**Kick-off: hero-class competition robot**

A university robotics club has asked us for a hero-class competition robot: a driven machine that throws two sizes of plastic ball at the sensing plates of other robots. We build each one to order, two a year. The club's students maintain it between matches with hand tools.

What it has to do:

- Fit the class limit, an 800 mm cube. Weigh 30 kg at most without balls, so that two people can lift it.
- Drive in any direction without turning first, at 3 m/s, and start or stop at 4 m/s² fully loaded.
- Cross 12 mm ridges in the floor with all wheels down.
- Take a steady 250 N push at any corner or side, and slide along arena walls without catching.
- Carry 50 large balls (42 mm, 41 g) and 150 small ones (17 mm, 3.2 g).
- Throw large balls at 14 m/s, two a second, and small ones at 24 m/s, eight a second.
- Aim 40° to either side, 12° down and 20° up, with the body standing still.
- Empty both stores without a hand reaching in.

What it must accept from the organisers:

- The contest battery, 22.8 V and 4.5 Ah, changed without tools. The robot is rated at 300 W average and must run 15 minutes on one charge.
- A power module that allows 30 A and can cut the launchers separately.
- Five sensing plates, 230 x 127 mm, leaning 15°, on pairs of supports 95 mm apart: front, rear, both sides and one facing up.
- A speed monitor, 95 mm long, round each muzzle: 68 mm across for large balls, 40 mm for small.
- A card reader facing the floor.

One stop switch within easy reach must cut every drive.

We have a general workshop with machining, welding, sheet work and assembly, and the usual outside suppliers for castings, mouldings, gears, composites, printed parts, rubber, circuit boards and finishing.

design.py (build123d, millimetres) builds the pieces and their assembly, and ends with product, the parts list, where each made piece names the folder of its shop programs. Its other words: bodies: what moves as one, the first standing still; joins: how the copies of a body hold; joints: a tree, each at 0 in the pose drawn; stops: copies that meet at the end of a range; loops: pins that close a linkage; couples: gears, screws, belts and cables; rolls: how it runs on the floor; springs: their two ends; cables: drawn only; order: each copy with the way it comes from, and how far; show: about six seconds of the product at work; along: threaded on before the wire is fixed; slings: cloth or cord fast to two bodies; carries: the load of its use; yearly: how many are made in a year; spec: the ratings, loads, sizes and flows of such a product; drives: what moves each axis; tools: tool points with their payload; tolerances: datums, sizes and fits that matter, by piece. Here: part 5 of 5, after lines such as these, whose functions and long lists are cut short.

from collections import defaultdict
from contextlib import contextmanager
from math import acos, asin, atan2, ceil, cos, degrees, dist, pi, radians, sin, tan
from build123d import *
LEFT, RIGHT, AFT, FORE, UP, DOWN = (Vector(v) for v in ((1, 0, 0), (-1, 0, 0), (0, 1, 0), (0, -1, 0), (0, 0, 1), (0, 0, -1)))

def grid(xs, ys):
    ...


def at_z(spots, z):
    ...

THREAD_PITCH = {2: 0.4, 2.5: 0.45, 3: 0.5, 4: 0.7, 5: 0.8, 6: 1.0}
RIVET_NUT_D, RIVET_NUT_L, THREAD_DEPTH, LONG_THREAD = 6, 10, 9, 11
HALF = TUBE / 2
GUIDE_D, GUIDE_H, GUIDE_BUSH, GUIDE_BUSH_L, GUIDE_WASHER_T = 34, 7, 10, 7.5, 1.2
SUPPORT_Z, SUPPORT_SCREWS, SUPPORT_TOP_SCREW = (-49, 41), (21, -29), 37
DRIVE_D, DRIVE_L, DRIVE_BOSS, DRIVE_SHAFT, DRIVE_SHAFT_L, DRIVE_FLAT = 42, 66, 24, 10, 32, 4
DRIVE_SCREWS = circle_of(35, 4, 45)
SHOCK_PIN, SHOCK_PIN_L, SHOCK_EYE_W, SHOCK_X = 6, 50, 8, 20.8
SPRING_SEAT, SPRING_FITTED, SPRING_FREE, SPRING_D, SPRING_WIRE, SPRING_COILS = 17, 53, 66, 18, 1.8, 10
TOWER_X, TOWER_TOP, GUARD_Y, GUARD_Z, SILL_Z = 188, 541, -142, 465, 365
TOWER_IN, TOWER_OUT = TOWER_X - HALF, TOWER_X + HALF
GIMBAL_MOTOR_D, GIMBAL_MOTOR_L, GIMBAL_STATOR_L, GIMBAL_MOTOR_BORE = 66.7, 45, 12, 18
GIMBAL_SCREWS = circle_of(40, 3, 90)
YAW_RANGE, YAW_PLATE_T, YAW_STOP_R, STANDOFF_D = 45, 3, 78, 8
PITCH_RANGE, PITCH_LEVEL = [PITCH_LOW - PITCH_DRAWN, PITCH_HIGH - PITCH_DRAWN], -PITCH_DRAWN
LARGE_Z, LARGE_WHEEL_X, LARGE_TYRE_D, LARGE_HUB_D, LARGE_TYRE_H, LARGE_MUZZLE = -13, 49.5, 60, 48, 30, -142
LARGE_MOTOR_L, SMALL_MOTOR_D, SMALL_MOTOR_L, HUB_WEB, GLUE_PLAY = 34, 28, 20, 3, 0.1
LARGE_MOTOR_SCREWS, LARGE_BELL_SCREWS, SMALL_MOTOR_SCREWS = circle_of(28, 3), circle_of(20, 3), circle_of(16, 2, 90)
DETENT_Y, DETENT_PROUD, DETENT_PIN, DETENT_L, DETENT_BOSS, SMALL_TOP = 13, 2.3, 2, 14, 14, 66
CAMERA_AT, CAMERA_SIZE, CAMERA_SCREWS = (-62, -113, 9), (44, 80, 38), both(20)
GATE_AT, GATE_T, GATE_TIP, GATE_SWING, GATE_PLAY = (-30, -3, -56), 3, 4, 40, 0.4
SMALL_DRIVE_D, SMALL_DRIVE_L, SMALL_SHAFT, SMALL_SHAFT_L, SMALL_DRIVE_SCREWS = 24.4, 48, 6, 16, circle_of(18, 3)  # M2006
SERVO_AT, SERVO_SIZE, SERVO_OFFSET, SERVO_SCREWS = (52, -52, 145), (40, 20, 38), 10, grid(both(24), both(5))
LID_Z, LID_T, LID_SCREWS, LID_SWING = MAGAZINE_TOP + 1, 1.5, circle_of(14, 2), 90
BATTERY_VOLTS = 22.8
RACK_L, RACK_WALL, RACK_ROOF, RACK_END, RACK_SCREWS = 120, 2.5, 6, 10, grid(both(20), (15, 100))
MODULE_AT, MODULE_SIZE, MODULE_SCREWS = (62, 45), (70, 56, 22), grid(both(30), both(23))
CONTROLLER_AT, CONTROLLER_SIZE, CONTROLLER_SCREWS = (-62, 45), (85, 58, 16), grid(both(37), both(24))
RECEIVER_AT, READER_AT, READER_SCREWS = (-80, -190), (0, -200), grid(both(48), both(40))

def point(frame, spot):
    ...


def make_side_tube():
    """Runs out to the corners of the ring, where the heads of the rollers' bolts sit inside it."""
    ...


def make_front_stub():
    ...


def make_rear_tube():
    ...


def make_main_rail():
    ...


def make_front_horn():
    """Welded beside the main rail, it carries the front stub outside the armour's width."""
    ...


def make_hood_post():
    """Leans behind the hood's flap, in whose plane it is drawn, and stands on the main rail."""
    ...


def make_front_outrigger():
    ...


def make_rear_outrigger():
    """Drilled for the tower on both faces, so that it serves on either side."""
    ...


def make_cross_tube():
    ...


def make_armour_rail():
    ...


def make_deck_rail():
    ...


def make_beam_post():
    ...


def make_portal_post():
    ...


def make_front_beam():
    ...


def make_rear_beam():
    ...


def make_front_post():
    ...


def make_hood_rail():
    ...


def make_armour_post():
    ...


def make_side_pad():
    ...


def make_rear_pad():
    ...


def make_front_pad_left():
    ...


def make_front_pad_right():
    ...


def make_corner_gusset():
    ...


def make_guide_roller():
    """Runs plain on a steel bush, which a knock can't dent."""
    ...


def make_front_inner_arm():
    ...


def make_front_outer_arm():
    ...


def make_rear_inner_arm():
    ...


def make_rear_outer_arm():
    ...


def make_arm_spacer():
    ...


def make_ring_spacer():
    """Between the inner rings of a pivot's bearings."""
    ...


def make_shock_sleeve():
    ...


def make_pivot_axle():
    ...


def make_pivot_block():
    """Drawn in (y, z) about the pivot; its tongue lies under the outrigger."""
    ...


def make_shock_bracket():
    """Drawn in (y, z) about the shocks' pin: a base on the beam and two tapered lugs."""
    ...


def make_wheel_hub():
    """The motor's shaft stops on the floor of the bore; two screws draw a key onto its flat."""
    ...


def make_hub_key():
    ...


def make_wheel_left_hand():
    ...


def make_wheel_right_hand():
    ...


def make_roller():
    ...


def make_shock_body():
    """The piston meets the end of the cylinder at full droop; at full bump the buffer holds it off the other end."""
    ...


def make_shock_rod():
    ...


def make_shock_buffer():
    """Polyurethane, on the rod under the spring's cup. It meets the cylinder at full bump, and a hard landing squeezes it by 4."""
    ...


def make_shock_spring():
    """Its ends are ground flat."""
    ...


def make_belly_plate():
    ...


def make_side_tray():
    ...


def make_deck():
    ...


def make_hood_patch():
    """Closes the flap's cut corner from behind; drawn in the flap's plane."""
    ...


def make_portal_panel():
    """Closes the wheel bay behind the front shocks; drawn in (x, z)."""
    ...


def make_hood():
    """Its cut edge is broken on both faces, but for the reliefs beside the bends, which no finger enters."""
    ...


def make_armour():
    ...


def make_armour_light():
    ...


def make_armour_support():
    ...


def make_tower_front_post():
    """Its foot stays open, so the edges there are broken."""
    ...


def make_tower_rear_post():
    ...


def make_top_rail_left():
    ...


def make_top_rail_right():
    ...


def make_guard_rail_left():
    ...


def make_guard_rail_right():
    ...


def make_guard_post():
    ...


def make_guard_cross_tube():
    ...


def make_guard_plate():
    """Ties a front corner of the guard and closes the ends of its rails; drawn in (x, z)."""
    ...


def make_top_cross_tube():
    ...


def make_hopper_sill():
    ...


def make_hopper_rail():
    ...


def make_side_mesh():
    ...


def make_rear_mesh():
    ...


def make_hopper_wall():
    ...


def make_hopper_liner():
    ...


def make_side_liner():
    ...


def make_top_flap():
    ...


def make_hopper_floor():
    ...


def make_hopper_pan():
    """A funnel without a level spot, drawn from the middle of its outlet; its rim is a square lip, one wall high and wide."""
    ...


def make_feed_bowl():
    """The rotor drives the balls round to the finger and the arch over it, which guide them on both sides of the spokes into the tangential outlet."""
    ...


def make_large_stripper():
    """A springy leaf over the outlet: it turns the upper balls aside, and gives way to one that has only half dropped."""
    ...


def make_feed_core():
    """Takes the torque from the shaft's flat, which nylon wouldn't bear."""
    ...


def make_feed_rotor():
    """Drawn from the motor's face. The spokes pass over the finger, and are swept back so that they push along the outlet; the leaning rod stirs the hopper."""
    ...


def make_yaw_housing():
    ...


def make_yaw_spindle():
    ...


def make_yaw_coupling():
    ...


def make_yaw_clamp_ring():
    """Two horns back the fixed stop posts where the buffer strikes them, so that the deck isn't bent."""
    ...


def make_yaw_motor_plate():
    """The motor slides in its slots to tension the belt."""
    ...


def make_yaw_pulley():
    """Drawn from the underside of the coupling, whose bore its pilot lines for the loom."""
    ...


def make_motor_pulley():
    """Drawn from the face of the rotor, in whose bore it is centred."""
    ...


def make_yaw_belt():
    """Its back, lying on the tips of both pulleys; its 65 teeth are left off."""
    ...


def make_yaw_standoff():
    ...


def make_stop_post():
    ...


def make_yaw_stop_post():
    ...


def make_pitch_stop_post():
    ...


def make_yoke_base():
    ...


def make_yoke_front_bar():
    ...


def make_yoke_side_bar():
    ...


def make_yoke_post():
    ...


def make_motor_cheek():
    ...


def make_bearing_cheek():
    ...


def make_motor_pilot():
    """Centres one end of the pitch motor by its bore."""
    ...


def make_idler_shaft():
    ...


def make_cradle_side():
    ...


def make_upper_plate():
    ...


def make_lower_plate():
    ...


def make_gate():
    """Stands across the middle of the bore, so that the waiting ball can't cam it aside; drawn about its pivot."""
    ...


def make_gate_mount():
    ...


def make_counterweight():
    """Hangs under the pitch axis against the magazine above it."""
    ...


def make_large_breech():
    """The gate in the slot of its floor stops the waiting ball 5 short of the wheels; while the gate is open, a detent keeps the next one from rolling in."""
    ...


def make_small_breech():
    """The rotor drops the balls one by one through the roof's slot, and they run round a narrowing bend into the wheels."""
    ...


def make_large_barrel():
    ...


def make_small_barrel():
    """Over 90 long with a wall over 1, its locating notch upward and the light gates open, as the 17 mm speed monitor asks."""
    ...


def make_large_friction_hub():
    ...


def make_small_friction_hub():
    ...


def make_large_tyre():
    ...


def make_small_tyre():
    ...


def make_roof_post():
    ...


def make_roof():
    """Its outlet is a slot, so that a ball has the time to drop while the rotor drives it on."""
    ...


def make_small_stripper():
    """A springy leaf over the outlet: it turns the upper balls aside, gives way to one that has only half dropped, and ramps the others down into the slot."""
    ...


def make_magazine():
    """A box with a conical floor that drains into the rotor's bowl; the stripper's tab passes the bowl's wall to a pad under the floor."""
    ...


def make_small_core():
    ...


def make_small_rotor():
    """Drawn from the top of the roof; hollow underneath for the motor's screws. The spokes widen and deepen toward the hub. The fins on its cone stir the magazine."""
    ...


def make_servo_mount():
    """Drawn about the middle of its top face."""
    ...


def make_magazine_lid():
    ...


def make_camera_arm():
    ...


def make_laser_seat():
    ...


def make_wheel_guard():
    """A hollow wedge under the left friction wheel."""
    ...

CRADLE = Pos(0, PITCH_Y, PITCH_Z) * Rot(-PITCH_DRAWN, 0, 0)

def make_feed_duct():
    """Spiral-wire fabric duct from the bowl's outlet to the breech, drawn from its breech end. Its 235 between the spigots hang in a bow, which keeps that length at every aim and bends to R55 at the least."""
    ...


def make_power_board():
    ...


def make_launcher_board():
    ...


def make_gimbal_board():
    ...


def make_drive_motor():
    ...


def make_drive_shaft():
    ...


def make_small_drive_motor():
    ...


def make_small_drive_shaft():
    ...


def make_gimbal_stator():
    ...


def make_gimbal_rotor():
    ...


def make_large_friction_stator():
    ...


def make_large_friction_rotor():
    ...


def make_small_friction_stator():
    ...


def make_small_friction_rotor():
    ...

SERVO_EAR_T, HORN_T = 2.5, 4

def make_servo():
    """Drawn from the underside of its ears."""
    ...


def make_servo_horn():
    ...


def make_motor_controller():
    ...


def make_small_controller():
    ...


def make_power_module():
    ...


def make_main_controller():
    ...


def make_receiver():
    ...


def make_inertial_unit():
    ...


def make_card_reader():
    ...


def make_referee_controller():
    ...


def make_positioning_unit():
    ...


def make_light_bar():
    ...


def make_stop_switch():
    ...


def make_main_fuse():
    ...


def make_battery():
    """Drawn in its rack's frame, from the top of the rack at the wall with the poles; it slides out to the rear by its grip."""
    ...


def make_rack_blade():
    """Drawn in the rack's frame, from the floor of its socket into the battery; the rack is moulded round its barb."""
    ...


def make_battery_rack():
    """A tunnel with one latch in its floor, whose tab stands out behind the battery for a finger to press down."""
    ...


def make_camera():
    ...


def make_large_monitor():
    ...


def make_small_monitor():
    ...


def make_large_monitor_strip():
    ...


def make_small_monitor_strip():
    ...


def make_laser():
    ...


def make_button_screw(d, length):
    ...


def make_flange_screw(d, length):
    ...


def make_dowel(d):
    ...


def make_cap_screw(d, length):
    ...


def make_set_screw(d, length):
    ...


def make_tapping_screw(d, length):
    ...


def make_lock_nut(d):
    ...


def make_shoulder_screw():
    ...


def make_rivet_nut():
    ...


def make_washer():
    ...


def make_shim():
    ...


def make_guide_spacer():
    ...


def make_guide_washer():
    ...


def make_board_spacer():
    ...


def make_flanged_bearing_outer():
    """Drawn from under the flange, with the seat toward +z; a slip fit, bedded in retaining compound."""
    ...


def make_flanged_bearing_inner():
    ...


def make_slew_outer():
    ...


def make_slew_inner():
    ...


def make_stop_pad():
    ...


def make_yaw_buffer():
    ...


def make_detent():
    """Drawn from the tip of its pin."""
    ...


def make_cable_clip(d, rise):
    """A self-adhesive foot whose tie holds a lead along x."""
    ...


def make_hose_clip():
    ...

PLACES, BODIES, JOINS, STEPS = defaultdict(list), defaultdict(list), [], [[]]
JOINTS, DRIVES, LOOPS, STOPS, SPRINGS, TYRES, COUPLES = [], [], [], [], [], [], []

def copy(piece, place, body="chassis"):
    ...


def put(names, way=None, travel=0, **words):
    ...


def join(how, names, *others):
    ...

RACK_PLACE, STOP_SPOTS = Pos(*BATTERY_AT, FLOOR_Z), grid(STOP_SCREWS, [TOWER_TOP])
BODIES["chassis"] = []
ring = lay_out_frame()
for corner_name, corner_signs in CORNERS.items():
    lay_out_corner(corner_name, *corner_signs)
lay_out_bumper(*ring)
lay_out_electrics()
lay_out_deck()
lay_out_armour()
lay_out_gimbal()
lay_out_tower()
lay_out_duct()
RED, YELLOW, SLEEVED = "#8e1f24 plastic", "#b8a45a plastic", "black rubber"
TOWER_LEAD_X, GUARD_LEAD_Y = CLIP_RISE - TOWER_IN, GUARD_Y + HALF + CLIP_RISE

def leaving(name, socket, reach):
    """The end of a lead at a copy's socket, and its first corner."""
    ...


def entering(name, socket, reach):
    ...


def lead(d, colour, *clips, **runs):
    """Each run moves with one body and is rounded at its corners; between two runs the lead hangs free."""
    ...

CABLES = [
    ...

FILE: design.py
    lead(3, SLEEVED, ((-TOWER_IN, -60, TOWER_TOP), LEFT, "Top rail right-1"), ((-100, GUARD_Y + HALF, TOWER_TOP), AFT, "Guard cross tube-1"),
         ((40, GUARD_Y + HALF, TOWER_TOP), AFT, "Guard cross tube-1"),
         chassis=leaving("Referee controller-1", "out", 5) + [(TOWER_LEAD_X, -8, 551), (TOWER_LEAD_X, -56, TOWER_TOP), (TOWER_LEAD_X, GUARD_LEAD_Y, TOWER_TOP), (45, GUARD_LEAD_Y, TOWER_TOP), (69, -120, 544)] + entering("Positioning unit-1", "in", 14)),
]
join("snap", put([copy("Battery", RACK_PLACE)], AFT, RACK_L + 40), "Battery rack-1")


# ---- The parts list

TUBING, BAR_STOCK, SHEET, LAMINATE, NYLON = "aluminium 6063-T6", "aluminium 6061-T6", "aluminium 5052-H32", "phenolic laminate", "PA12"
BLACK_PAINT, BLACK, BRIGHT = "#1b1b1d paint", "#1c1c1e plastic", "aluminium"


def made(material, finish, *names):
    return {name: {"folder": name.lower().replace(" ", "_"), "material": material, "finish": finish} for name in names}


def bought(name, finish, grams, *threads, **words):
    return {"bought": name, "finish": finish, "grams": grams, **({"threads": [t for group in threads for t in group]} if threads else {}), **words}


def threads(spots, way, d, depth, male=False, forming=False):
    return [{"male": male, "d": d, "pitch": THREAD_PITCH[d] * (-1 if forming else 1), "from": Vector(spot), "to": Vector(spot) + way * depth} for spot in spots]


STANDARDS = {"Button screw": "ISO7380", "Cap screw": "ISO4762", "Set screw": "ISO4026", "Tapping screw": "TAPPING", "Lock nut": "ISO10511", "Dowel": "ISO2338"}
M3508, M2006 = "DJI M3508 brushless motor 24 V 10 A with 14:1 planetary gearbox and encoder", "DJI M2006 P36 geared brushless motor 24 V 3 A, 36:1, with encoder"
GM6020, BARE_3508 = "DJI GM6020 brushless gimbal motor 24 V 1.6 A with driver and absolute encoder", "DJI 3508 brushless motor 24 V 10 A with encoder"
SNAIL, SERVO = "DJI Snail 2305 brushless motor 24 V 5 A", "standard servo 5 V 1.5 A, 1.3 N m, with disc horn"
ARMOUR, SHOCK = "RoboMaster AM12 large armour module", f"coil-over oil shock absorber 95 mm, spring {SPRING_WIRE} x {SPRING_D} x {SPRING_FREE} free"
MECANUM, F688, SLEW = "mecanum wheel 152.5 mm, 16 rollers", "flanged ball bearing F688ZZ 8 x 16 x 5", "crossed roller bearing RA8008 80 x 96 x 8"
LARGE_GAUGE, SMALL_GAUGE = "RoboMaster SM11 42 mm speed monitor with barrel clamp", "RoboMaster SM01 17 mm speed monitor with barrel clamp"
RACK = "battery rack for TB47D with latch and XT60 outlet"
ORIGIN = [(0, 0, 0)]

PIECES = {
    **made(TUBING, BLACK_PAINT, "Main rail", "Cross tube", "Rear tube", "Front stub", "Front outrigger", "Rear outrigger", "Armour rail", "Side tube", "Beam post", "Rear beam", "Deck rail",
           "Front horn", "Hood post", "Front post", "Hood rail", "Armour post", "Top rail left", "Top rail right", "Tower front post", "Tower rear post", "Guard post", "Guard rail left", "Guard rail right",
           "Hopper rail", "Hopper sill", "Top cross tube", "Guard cross tube"),
    **made(TUBING, BRIGHT, "Portal post", "Front beam"),
    **made("foam", "#29292b plastic", "Side pad", "Rear pad", "Front pad left", "Front pad right"),
    **made(BAR_STOCK, BLACK_PAINT, "Front inner arm", "Front outer arm", "Rear inner arm", "Rear outer arm"),
    **made(BAR_STOCK, BRIGHT, "Motor pilot", "Ring spacer", "Pivot block", "Shock bracket", "Yaw housing", "Yaw spindle", "Yaw coupling", "Yaw clamp ring", "Yaw motor plate", "Yaw standoff",
           "Yoke front bar", "Yoke side bar", "Yoke post", "Cradle side", "Upper plate", "Roof post", "Large barrel", "Small barrel", "Large friction hub", "Small friction hub"),
    **made(BAR_STOCK, BLACK_PAINT, "Stop post", "Yaw stop post", "Pitch stop post"),
    **made("aluminium 7075-T6", BRIGHT, "Wheel hub", "Arm spacer"),
    **made("aluminium 7075-T6", BLACK_PAINT, "Idler shaft"),
    **made("stainless steel 303", "stainless steel", "Pivot axle"),
    **made("free-cutting steel 11SMnPb30", "blackened steel", "Feed core", "Small core"),
    **made("steel C45", "blackened steel", "Hub key"),
    **made("mild steel S235", "blackened steel", "Counterweight"),
    **made(BAR_STOCK, "#4a4a4c paint", "Yoke base"),
    **made(SHEET, BLACK_PAINT, "Hood", "Guard plate", "Top flap"),
    **made(BAR_STOCK, BRIGHT, "Gate"),
    **made(LAMINATE, BLACK, "Belly plate", "Side tray", "Deck", "Hopper floor", "Motor cheek", "Bearing cheek", "Roof", "Magazine lid"),
    **made(LAMINATE, "#8d8f74 plastic", "Corner gusset", "Lower plate"),
    **made("PC", "#4c4c4e plastic", "Hopper wall"),
    **made("PC", "#8a6a52 plastic", "Hopper liner"),
    **made("PC", BLACK, "Side liner", "Hood patch", "Portal panel"),
    **{name: piece | {"flexible": True} for name, piece in made("acetal (POM)", BLACK, "Large stripper", "Small stripper").items()},
    **made("acetal (POM)", "#a9aa92 plastic", "Guide roller"),
    **made("TPU", "#8f8d6c plastic", "Large tyre", "Small tyre"),
    **made(NYLON, BLACK, "Hopper pan", "Feed bowl", "Feed rotor", "Large breech", "Small breech", "Magazine", "Small rotor", "Camera arm", "Laser seat", "Gate mount", "Yaw pulley", "Motor pulley"),
    **made(NYLON, "white plastic", "Servo mount", "Wheel guard"),
    **made("FR4", "green", "Power board", "Gimbal board", "Launcher board"),
    "Wheel left hand": bought(MECANUM, "chrome", 484),
    "Wheel right hand": bought(MECANUM, "chrome", 484),
    "Roller": bought(MECANUM, "black rubber", 11, material="rubber"),
    "Shock body": bought(SHOCK, "dark grey paint", 22),
    "Shock rod": bought(SHOCK, "chrome", 12),
    "Shock spring": bought(SHOCK, "chrome", 10, material="spring steel"),
    "Shock buffer": bought(SHOCK, "#b8a45a plastic", 1, material="rubber"),
    "Shock sleeve": bought("aluminium spacer 6.2 x 9 x 14", BRIGHT, 1.3),
    "Drive motor": bought(M3508, BLACK_PAINT, 330, threads(at_z(DRIVE_SCREWS, 0), DOWN, 4, 8)),
    "Drive shaft": bought(M3508, "steel", 35, threads([(0, 0, DRIVE_SHAFT_L)], DOWN, 4, 10)),
    "Small drive motor": bought(M2006, BLACK_PAINT, 84, threads(at_z(SMALL_DRIVE_SCREWS, 0), DOWN, 3, 6)),
    "Small drive shaft": bought(M2006, "steel", 6),
    "Gimbal stator": bought(GM6020, BLACK_PAINT, 290, threads(at_z(GIMBAL_SCREWS, 0), UP, 4, 7)),
    "Gimbal rotor": bought(GM6020, BLACK_PAINT, 178, threads(at_z(GIMBAL_SCREWS, GIMBAL_MOTOR_L), DOWN, 4, 8)),

    "Large friction stator": bought(BARE_3508, BLACK_PAINT, 95, threads(at_z(LARGE_MOTOR_SCREWS, 0), UP, 3, 7)),
    "Large friction rotor": bought(BARE_3508, "#6a6a66 paint", 60, threads(at_z(LARGE_BELL_SCREWS, LARGE_MOTOR_L), DOWN, 3, 6)),
    "Small friction stator": bought(SNAIL, BLACK_PAINT, 17, threads(at_z(SMALL_MOTOR_SCREWS, 0), UP, 3, 7)),
    "Small friction rotor": bought(SNAIL, "dark grey paint", 11, threads(at_z(SMALL_MOTOR_SCREWS, SMALL_MOTOR_L), DOWN, 3, 4.4)),
    "Servo": bought(SERVO, BLACK, 55),
    "Servo horn": bought(SERVO, BRIGHT, 4, threads(at_z(LID_SCREWS, LID_Z - SERVO_AT[2]), DOWN, 2.5, HORN_T)),
    "Armour": bought(ARMOUR, "#2a292e plastic", 390),
    "Armour light": bought(ARMOUR, "#1c2bb0 plastic", 3),
    "Armour support": bought("RoboMaster armour support A", BLACK_PAINT, 45, threads([(0, SUPPORT_TOP_SCREW, SUPPORT_Z[1])], DOWN, 4, 11)),
    "Large monitor": bought(LARGE_GAUGE, BLACK, 190),
    "Large monitor strip": bought(LARGE_GAUGE, "#3e3e40 plastic", 3),
    "Small monitor": bought(SMALL_GAUGE, BLACK, 85),
    "Small monitor strip": bought(SMALL_GAUGE, "#3e3e40 plastic", 2),
    "Camera": bought("RoboMaster VT02 video transmitter with camera", BLACK, 120, threads(at_z(grid([0], CAMERA_SCREWS), 0), UP, 3, 7)),
    "Laser": bought("red aiming laser 5 V 5 mW, 12 x 35", "#c0281e paint", 12),
    "Motor controller": bought("DJI C620 brushless motor controller 24 V 20 A, CAN", BLACK, 35),
    "Small controller": bought("DJI C610 / C615 brushless motor controller 24 V 10 A", BLACK, 17),
    "Power module": bought("RoboMaster PM02 power management module 24 V 30 A", BLACK, 130, threads(at_z(MODULE_SCREWS, 0), UP, 2.5, 7)),
    "Main controller": bought("RoboMaster development board A in its case, 24 V", BLACK, 75, threads(at_z(CONTROLLER_SCREWS, 0), UP, 2.5, 7)),
    "Receiver": bought("DJI DR16 radio receiver 5 V", BLACK, 10),
    "Inertial unit": bought("inertial measurement unit 5 V, CAN", BLACK, 10),
    "Card reader": bought("RoboMaster FI02 RFID reader", BLACK, 110, threads(at_z(READER_SCREWS, 0), UP, 3, 7)),
    "Referee controller": bought("RoboMaster MC02 referee controller", BLACK, 80),
    "Positioning unit": bought("RoboMaster UW01 positioning unit", BLACK, 30),
    "Light bar": bought("RoboMaster LI01 light bar", "#3e3e40 plastic", 160),
    "Stop switch": bought("latching stop switch 30 V 50 A in its box", "#c0281e plastic", 60),
    "Main fuse": bought("MIDI fuse 32 V 30 A in its covered holder", BLACK, 30),
    "Battery": bought("DJI TB47D lithium battery 22.8 V 4500 mAh with protection and thermistor", "dark grey plastic", 680),
    "Battery rack": bought(RACK, BLACK, 108, threads(at_z(RACK_SCREWS, 0), DOWN, 3, RACK_ROOF)),
    "Rack blade": bought(RACK, "brass", 1, material="brass C260"),
    "Side mesh": bought("expanded aluminium mesh 16 x 16 x 0.8, cut to size and bound, 510 x 416", BLACK_PAINT, 95),
    "Rear mesh": bought("expanded aluminium mesh 16 x 16 x 0.8, cut to size and bound, 356 x 196", BLACK_PAINT, 50),
    "Feed duct": bought("flexible spiral-wire fabric duct 48 mm", "black fabric", 45, material="fabric"),
    "Hose clip": bought("worm-drive hose clip 40-60", "stainless steel", 20),
    "Bearing outer": bought(F688, "steel", 3),
    "Bearing inner": bought(F688, "steel", 1),
    "Yaw bearing outer": bought(SLEW, "steel", 60),
    "Yaw bearing inner": bought(SLEW, "steel", 50),
    "Yaw belt": bought("timing belt HTD 325-5M-9", "black rubber", 11, material="rubber"),
    "Stop pad": bought("polyurethane buffer sleeve 13.5 x 28 x 12, 90 Shore A", "black rubber", 7, material="rubber"),
    "Yaw buffer": bought("polyurethane buffer sleeve 13.5 x 30 x 16, 90 Shore A", "black rubber", 11, material="rubber"),
    "Detent": bought("spring plunger M6 x 14 with pin, 2 mm stroke, 6 to 17 N", "stainless steel", 2, threads([(0, 0, DETENT_PIN)], UP, 6, DETENT_L, male=True, forming=True)),
    "Shoulder screw": bought("shoulder screw ISO 7379 6 x 50, M5", "blackened steel", 15, threads([(0, 0, -SHOCK_PIN_L)], DOWN, 5, 9.5, male=True)),
    "Rivet nut": bought("flush rivet nut M4", "zinc steel", 1.2, threads(ORIGIN, DOWN, 4, RIVET_NUT_L)),
    "Washer": {"bought": "ISO7089 M4"},
    "Shim": bought("shim ring 8 x 10 x 1", "steel", 0.2),
    "Guide spacer": bought(f"steel spacer 5.3 x {GUIDE_BUSH} x {GUIDE_BUSH_L}", "zinc steel", 3.3),
    "Guide washer": bought("large washer ISO 7093 M5", "zinc steel", 1.5),
    **{f"Flange screw M4x{length}": bought(f"flanged button screw ISO 7380-2 M4x{length}", "stainless steel", 1.5, threads(ORIGIN, DOWN, 4, length, male=True)) for length in (8, 10)},
    "Board spacer": bought("nylon spacer 3.2 x 6 x 5", "white plastic", 0.1),
    **{name: bought("self-adhesive tie mount 12.5 x 12.5 with its cable tie", BLACK, 0.7) for name in PLACES if name.startswith("Cable clip")},
    **{name: {"bought": f"{STANDARDS[kind]} {size}", "finish": "blackened steel" if kind == "Tapping screw" else "stainless steel"}
       for name in PLACES for kind, _, size in [name.rpartition(" ")] if kind in STANDARDS},
    "Button screw M5x16": {"bought": "ISO7380 M5x16 10.9", "finish": "blackened steel"},  # holds the pitch stop post
}


def copies(name, piece):
    return [place * piece for place in PLACES[name]]


if __name__ == "__main__":
    assembly = Compound(children=[
        *copies("Main rail", make_main_rail()),  # Main rail
        *copies("Cross tube", make_cross_tube()),  # Cross tube
        *copies("Rear tube", make_rear_tube()),  # Rear tube
        *copies("Front horn", make_front_horn()),  # Front horn
        *copies("Front stub", make_front_stub()),  # Front stub
        *copies("Hood post", make_hood_post()),  # Hood post
        *copies("Front outrigger", make_front_outrigger()),  # Front outrigger
        *copies("Rear outrigger", make_rear_outrigger()),  # Rear outrigger
        *copies("Armour rail", make_armour_rail()),  # Armour rail
        *copies("Side tube", make_side_tube()),  # Side tube
        *copies("Portal post", make_portal_post()),  # Portal post
        *copies("Beam post", make_beam_post()),  # Beam post
        *copies("Front beam", make_front_beam()),  # Front beam
        *copies("Rear beam", make_rear_beam()),  # Rear beam
        *copies("Deck rail", make_deck_rail()),  # Deck rail
        *copies("Hood rail", make_hood_rail()),  # Hood rail
        *copies("Front post", make_front_post()),  # Front post
        *copies("Armour post", make_armour_post()),  # Armour post
        *copies("Rivet nut", make_rivet_nut()),  # Rivet nut
        *copies("Portal panel", make_portal_panel()),  # Portal panel
        *copies("Shock bracket", make_shock_bracket()),  # Shock bracket
        *copies("Cap screw M4x10", make_cap_screw(4, 10)),  # Cap screw M4x10
        *copies("Front inner arm", make_front_inner_arm()),  # Front inner arm
        *copies("Drive motor", make_drive_motor()),  # Drive motor
        *copies("Drive shaft", make_drive_shaft()),  # Drive shaft
        *copies("Button screw M4x12", make_button_screw(4, 12)),  # Button screw M4x12
        *copies("Wheel hub", make_wheel_hub()),  # Wheel hub
        *copies("Hub key", make_hub_key()),  # Hub key
        *copies("Cap screw M3x20", make_cap_screw(3, 20)),  # Cap screw M3x20
        *copies("Wheel left hand", make_wheel_left_hand()),  # Wheel left hand
        *copies("Roller", make_roller()),  # Roller
        *copies("Cap screw M4x40", make_cap_screw(4, 40)),  # Cap screw M4x40
        *copies("Pivot block", make_pivot_block()),  # Pivot block
        *copies("Bearing outer", make_flanged_bearing_outer()),  # Bearing outer
        *copies("Bearing inner", make_flanged_bearing_inner()),  # Bearing inner
        *copies("Pivot axle", make_pivot_axle()),  # Pivot axle
        *copies("Ring spacer", make_ring_spacer()),  # Ring spacer
        *copies("Shim", make_shim()),  # Shim
        *copies("Flange screw M4x10", make_flange_screw(4, 10)),  # Flange screw M4x10
        *copies("Arm spacer", make_arm_spacer()),  # Arm spacer
        *copies("Shock body", make_shock_body()),  # Shock body
        *copies("Shock rod", make_shock_rod()),  # Shock rod
        *copies("Shock spring", make_shock_spring()),  # Shock spring
        *copies("Shock buffer", make_shock_buffer()),  # Shock buffer
        *copies("Button screw M3x12", make_button_screw(3, 12)),  # Button screw M3x12
        *copies("Front outer arm", make_front_outer_arm()),  # Front outer arm
        *copies("Washer", make_washer()),  # Washer
        *copies("Button screw M4x10", make_button_screw(4, 10)),  # Button screw M4x10
        *copies("Cap screw M4x16", make_cap_screw(4, 16)),  # Cap screw M4x16
        *copies("Shoulder screw", make_shoulder_screw()),  # Shoulder screw
        *copies("Lock nut M5", make_lock_nut(5)),  # Lock nut M5
        *copies("Wheel right hand", make_wheel_right_hand()),  # Wheel right hand
        *copies("Rear inner arm", make_rear_inner_arm()),  # Rear inner arm
        *copies("Shock sleeve", make_shock_sleeve()),  # Shock sleeve
        *copies("Rear outer arm", make_rear_outer_arm()),  # Rear outer arm
        *copies("Corner gusset", make_corner_gusset()),  # Corner gusset
        *copies("Tapping screw 3.5x9.5", make_tapping_screw(3.5, 9.5)),  # Tapping screw 3.5x9.5
        *copies("Cap screw M5x20", make_cap_screw(5, 20)),  # Cap screw M5x20
        *copies("Guide spacer", make_guide_spacer()),  # Guide spacer
        *copies("Guide roller", make_guide_roller()),  # Guide roller
        *copies("Guide washer", make_guide_washer()),  # Guide washer
        *copies("Side pad", make_side_pad()),  # Side pad
        *copies("Front pad left", make_front_pad_left()),  # Front pad left
        *copies("Front pad right", make_front_pad_right()),  # Front pad right
        *copies("Rear pad", make_rear_pad()),  # Rear pad
        *copies("Belly plate", make_belly_plate()),  # Belly plate
        *copies("Power module", make_power_module()),  # Power module
        *copies("Button screw M2.5x8", make_button_screw(2.5, 8)),  # Button screw M2.5x8
        *copies("Main controller", make_main_controller()),  # Main controller
        *copies("Card reader", make_card_reader()),  # Card reader
        *copies("Button screw M3x8", make_button_screw(3, 8)),  # Button screw M3x8
        *copies("Board spacer", make_board_spacer()),  # Board spacer
        *copies("Power board", make_power_board()),  # Power board
        *copies("Button screw M3x16", make_button_screw(3, 16)),  # Button screw M3x16
        *copies("Lock nut M3", make_lock_nut(3)),  # Lock nut M3
        *copies("Main fuse", make_main_fuse()),  # Main fuse
        *copies("Button screw M3x10", make_button_screw(3, 10)),  # Button screw M3x10
        *copies("Receiver", make_receiver()),  # Receiver
        *copies("Motor controller", make_motor_controller()),  # Motor controller
        *copies("Side tray", make_side_tray()),  # Side tray
        *copies("Deck", make_deck()),  # Deck
        *copies("Yaw housing", make_yaw_housing()),  # Yaw housing
        *copies("Yaw bearing outer", make_slew_outer()),  # Yaw bearing outer
        *copies("Yaw bearing inner", make_slew_inner()),  # Yaw bearing inner
        *copies("Yaw clamp ring", make_yaw_clamp_ring()),  # Yaw clamp ring
        *copies("Yaw standoff", make_yaw_standoff()),  # Yaw standoff
        *copies("Cap screw M4x25", make_cap_screw(4, 25)),  # Cap screw M4x25
        *copies("Lock nut M4", make_lock_nut(4)),  # Lock nut M4
        *copies("Yaw spindle", make_yaw_spindle()),  # Yaw spindle
        *copies("Dowel 4x12", make_dowel(4)),  # Dowel 4x12
        *copies("Yaw coupling", make_yaw_coupling()),  # Yaw coupling
        *copies("Yaw pulley", make_yaw_pulley()),  # Yaw pulley
        *copies("Cap screw M4x22", make_cap_screw(4, 22)),  # Cap screw M4x22
        *copies("Gimbal stator", make_gimbal_stator()),  # Gimbal stator
        *copies("Gimbal rotor", make_gimbal_rotor()),  # Gimbal rotor
        *copies("Motor pulley", make_motor_pulley()),  # Motor pulley
        *copies("Yaw motor plate", make_yaw_motor_plate()),  # Yaw motor plate
        *copies("Flange screw M4x8", make_flange_screw(4, 8)),  # Flange screw M4x8
        *copies("Yaw belt", make_yaw_belt()),  # Yaw belt
        *copies("Stop post", make_stop_post()),  # Stop post
        *copies("Button screw M5x10", make_button_screw(5, 10)),  # Button screw M5x10
        *copies("Hood", make_hood()),  # Hood
        *copies("Hood patch", make_hood_patch()),  # Hood patch
        *copies("Armour support", make_armour_support()),  # Armour support
        *copies("Armour", make_armour()),  # Armour
        *copies("Armour light", make_armour_light()),  # Armour light
        *copies("Yoke base", make_yoke_base()),  # Yoke base
        *copies("Yoke front bar", make_yoke_front_bar()),  # Yoke front bar
        *copies("Yoke side bar", make_yoke_side_bar()),  # Yoke side bar
        *copies("Yoke post", make_yoke_post()),  # Yoke post
        *copies("Button screw M3x20", make_button_screw(3, 20)),  # Button screw M3x20
        *copies("Yaw stop post", make_yaw_stop_post()),  # Yaw stop post
        *copies("Button screw M5x12", make_button_screw(5, 12)),  # Button screw M5x12
        *copies("Stop pad", make_stop_pad()),  # Stop pad
        *copies("Yaw buffer", make_yaw_buffer()),  # Yaw buffer
        *copies("Motor cheek", make_motor_cheek()),  # Motor cheek
        *copies("Motor pilot", make_motor_pilot()),  # Motor pilot
        *copies("Cap screw M4x30", make_cap_screw(4, 30)),  # Cap screw M4x30
        *copies("Upper plate", make_upper_plate()),  # Upper plate
        *copies("Small friction stator", make_small_friction_stator()),  # Small friction stator
        *copies("Small friction rotor", make_small_friction_rotor()),  # Small friction rotor
        *copies("Roof post", make_roof_post()),  # Roof post
        *copies("Large friction stator", make_large_friction_stator()),  # Large friction stator
        *copies("Large friction rotor", make_large_friction_rotor()),  # Large friction rotor
        *copies("Small friction hub", make_small_friction_hub()),  # Small friction hub
        *copies("Small tyre", make_small_tyre()),  # Small tyre
        *copies("Button screw M3x6", make_button_screw(3, 6)),  # Button screw M3x6
        *copies("Large friction hub", make_large_friction_hub()),  # Large friction hub
        *copies("Large tyre", make_large_tyre()),  # Large tyre
        *copies("Large breech", make_large_breech()),  # Large breech
        *copies("Detent", make_detent()),  # Detent
        *copies("Small breech", make_small_breech()),  # Small breech
        *copies("Tapping screw 2.9x16", make_tapping_screw(2.9, 16)),  # Tapping screw 2.9x16
        *copies("Inertial unit", make_inertial_unit()),  # Inertial unit
        *copies("Gimbal board", make_gimbal_board()),  # Gimbal board
        *copies("Launcher board", make_launcher_board()),  # Launcher board
        *copies("Cradle side", make_cradle_side()),  # Cradle side
        *copies("Dowel 2.5x12", make_dowel(2.5)),  # Dowel 2.5x12
        *copies("Idler shaft", make_idler_shaft()),  # Idler shaft
        *copies("Pitch stop post", make_pitch_stop_post()),  # Pitch stop post
        *copies("Button screw M5x16", make_button_screw(5, 16)),  # Button screw M5x16
        *copies("Lower plate", make_lower_plate()),  # Lower plate
        *copies("Wheel guard", make_wheel_guard()),  # Wheel guard
        *copies("Tapping screw 2.9x9.5", make_tapping_screw(2.9, 9.5)),  # Tapping screw 2.9x9.5
        *copies("Gate mount", make_gate_mount()),  # Gate mount
        *copies("Servo", make_servo()),  # Servo
        *copies("Servo horn", make_servo_horn()),  # Servo horn
        *copies("Gate", make_gate()),  # Gate
        *copies("Button screw M2.5x6", make_button_screw(2.5, 6)),  # Button screw M2.5x6
        *copies("Counterweight", make_counterweight()),  # Counterweight
        *copies("Large barrel", make_large_barrel()),  # Large barrel
        *copies("Large monitor", make_large_monitor()),  # Large monitor
        *copies("Large monitor strip", make_large_monitor_strip()),  # Large monitor strip
        *copies("Small barrel", make_small_barrel()),  # Small barrel
        *copies("Small monitor", make_small_monitor()),  # Small monitor
        *copies("Small monitor strip", make_small_monitor_strip()),  # Small monitor strip
        *copies("Laser seat", make_laser_seat()),  # Laser seat
        *copies("Laser", make_laser()),  # Laser
        *copies("Tapping screw 2.9x13", make_tapping_screw(2.9, 13)),  # Tapping screw 2.9x13
        *copies("Camera arm", make_camera_arm()),  # Camera arm
        *copies("Camera", make_camera()),  # Camera
        *copies("Roof", make_roof()),  # Roof
        *copies("Small drive motor", make_small_drive_motor()),  # Small drive motor
        *copies("Small drive shaft", make_small_drive_shaft()),  # Small drive shaft
        *copies("Small controller", make_small_controller()),  # Small controller
        *copies("Small rotor", make_small_rotor()),  # Small rotor
        *copies("Small core", make_small_core()),  # Small core
        *copies("Set screw M3x8", make_set_screw(3, 8)),  # Set screw M3x8
        *copies("Magazine", make_magazine()),  # Magazine
        *copies("Small stripper", make_small_stripper()),  # Small stripper
        *copies("Tapping screw 2.9x6.5", make_tapping_screw(2.9, 6.5)),  # Tapping screw 2.9x6.5
        *copies("Servo mount", make_servo_mount()),  # Servo mount
        *copies("Tapping screw 2.9x38", make_tapping_screw(2.9, 38)),  # Tapping screw 2.9x38
        *copies("Magazine lid", make_magazine_lid()),  # Magazine lid
        *copies("Button screw M2.5x5", make_button_screw(2.5, 5)),  # Button screw M2.5x5
        *copies("Bearing cheek", make_bearing_cheek()),  # Bearing cheek
        *copies("Hopper sill", make_hopper_sill()),  # Hopper sill
        *copies("Top rail left", make_top_rail_left()),  # Top rail left
        *copies("Tower front post", make_tower_front_post()),  # Tower front post
        *copies("Tower rear post", make_tower_rear_post()),  # Tower rear post
        *copies("Guard post", make_guard_post()),  # Guard post
        *copies("Guard rail left", make_guard_rail_left()),  # Guard rail left
        *copies("Hopper rail", make_hopper_rail()),  # Hopper rail
        *copies("Top cross tube", make_top_cross_tube()),  # Top cross tube
        *copies("Guard cross tube", make_guard_cross_tube()),  # Guard cross tube
        *copies("Top rail right", make_top_rail_right()),  # Top rail right
        *copies("Guard rail right", make_guard_rail_right()),  # Guard rail right
        *copies("Guard plate", make_guard_plate()),  # Guard plate
        *copies("Hopper floor", make_hopper_floor()),  # Hopper floor
        *copies("Battery rack", make_battery_rack()),  # Battery rack
        *copies("Rack blade", make_rack_blade()),  # Rack blade
        *copies("Hopper pan", make_hopper_pan()),  # Hopper pan
        *copies("Feed bowl", make_feed_bowl()),  # Feed bowl
        *copies("Feed rotor", make_feed_rotor()),  # Feed rotor
        *copies("Feed core", make_feed_core()),  # Feed core
        *copies("Large stripper", make_large_stripper()),  # Large stripper
        *copies("Hopper wall", make_hopper_wall()),  # Hopper wall
        *copies("Hopper liner", make_hopper_liner()),  # Hopper liner
        *copies("Side liner", make_side_liner()),  # Side liner
        *copies("Side mesh", make_side_mesh()),  # Side mesh
        *copies("Stop switch", make_stop_switch()),  # Stop switch
        *copies("Rear mesh", make_rear_mesh()),  # Rear mesh
        *copies("Light bar", make_light_bar()),  # Light bar
        *copies("Top flap", make_top_flap()),  # Top flap
        *copies("Referee controller", make_referee_controller()),  # Referee controller
        *copies("Positioning unit", make_positioning_unit()),  # Positioning unit
        *copies("Hose clip", make_hose_clip()),  # Hose clip
        *copies("Feed duct", make_feed_duct()),  # Feed duct
        *copies("Cable clip 4.5x9", make_cable_clip(4.5, 9)),  # Cable clip 4.5x9
        *copies("Cable clip 5x9", make_cable_clip(5, 9)),  # Cable clip 5x9
        *copies("Cable clip 7x9", make_cable_clip(7, 9)),  # Cable clip 7x9
        *copies("Cable clip 7x20", make_cable_clip(7, 20)),  # Cable clip 7x20
        *copies("Cable clip 4x9", make_cable_clip(4, 9)),  # Cable clip 4x9
        *copies("Cable clip 3x9", make_cable_clip(3, 9)),  # Cable clip 3x9
        *copies("Battery", make_battery()),  # Battery
    ])

product = {
    "name": "Hero-class competition robot with two ball launchers",
    "yearly": 2,
    "pieces": PIECES,
    "bodies": BODIES,
    "joins": JOINS,
    "joints": JOINTS,
    "drives": DRIVES,
    "loops": LOOPS,
    "stops": STOPS,
    "couples": COUPLES,
    "springs": SPRINGS,
    "slings": [["Feed duct-1", "chassis", "pitch"]],
    "rolls": {"along": FORE, "wheels": TYRES},
    "cables": CABLES,
    "order": STEPS[0],
    "tools": [{"on": "Large barrel-1", "at": point(CRADLE, (0, LARGE_MUZZLE, LARGE_Z)), "payload_kg": 0.041},  # one large ball
              {"on": "Magazine-1", "at": point(CRADLE, (0, 20, 135)), "payload_kg": 0.48}],  # 150 small balls
    "carries": [{"on": ["Hopper pan-1"], "newtons": 20}],  # 50 large balls
    # Each pair is screwed together, drilled and reamed for its two dowels in one pass, marked, and kept as a pair
    "tolerances": {"together": [["Yoke base", "Yaw spindle"], ["Motor cheek", "Yoke side bar"], ["Bearing cheek", "Yoke side bar"]]},
    "show": [
        {"move": {"pitch": PITCH_LEVEL}, "seconds": 0.3},
        {"move": {"lid": LID_SWING}, "seconds": 0.5},
        {"move": {"lid": 0, "roll": 400}, "seconds": 1.2},
        {"move": {"yaw": YAW_RANGE, "pitch": PITCH_RANGE[1]}, "seconds": 0.8},
        {"move": {"large left friction wheel": 1440, "large right friction wheel": 1440, "gate": GATE_SWING, "large feeder": 72}, "seconds": 0.8, "steady": True},
        {"move": {"gate": 0, "yaw": -YAW_RANGE}, "seconds": 1},
        {"move": {"small left friction wheel": 1800, "small right friction wheel": 1800, "small feeder": 225, "pitch": PITCH_RANGE[0]}, "seconds": 1, "steady": True},
        {"move": {"yaw": 0, "pitch": 0, "roll": 0}, "seconds": 1.2},
    ],
    "spec": {"size": [598, 770, 587], "grams": 24500, "volts": BATTERY_VOLTS, "watts": 300},
}
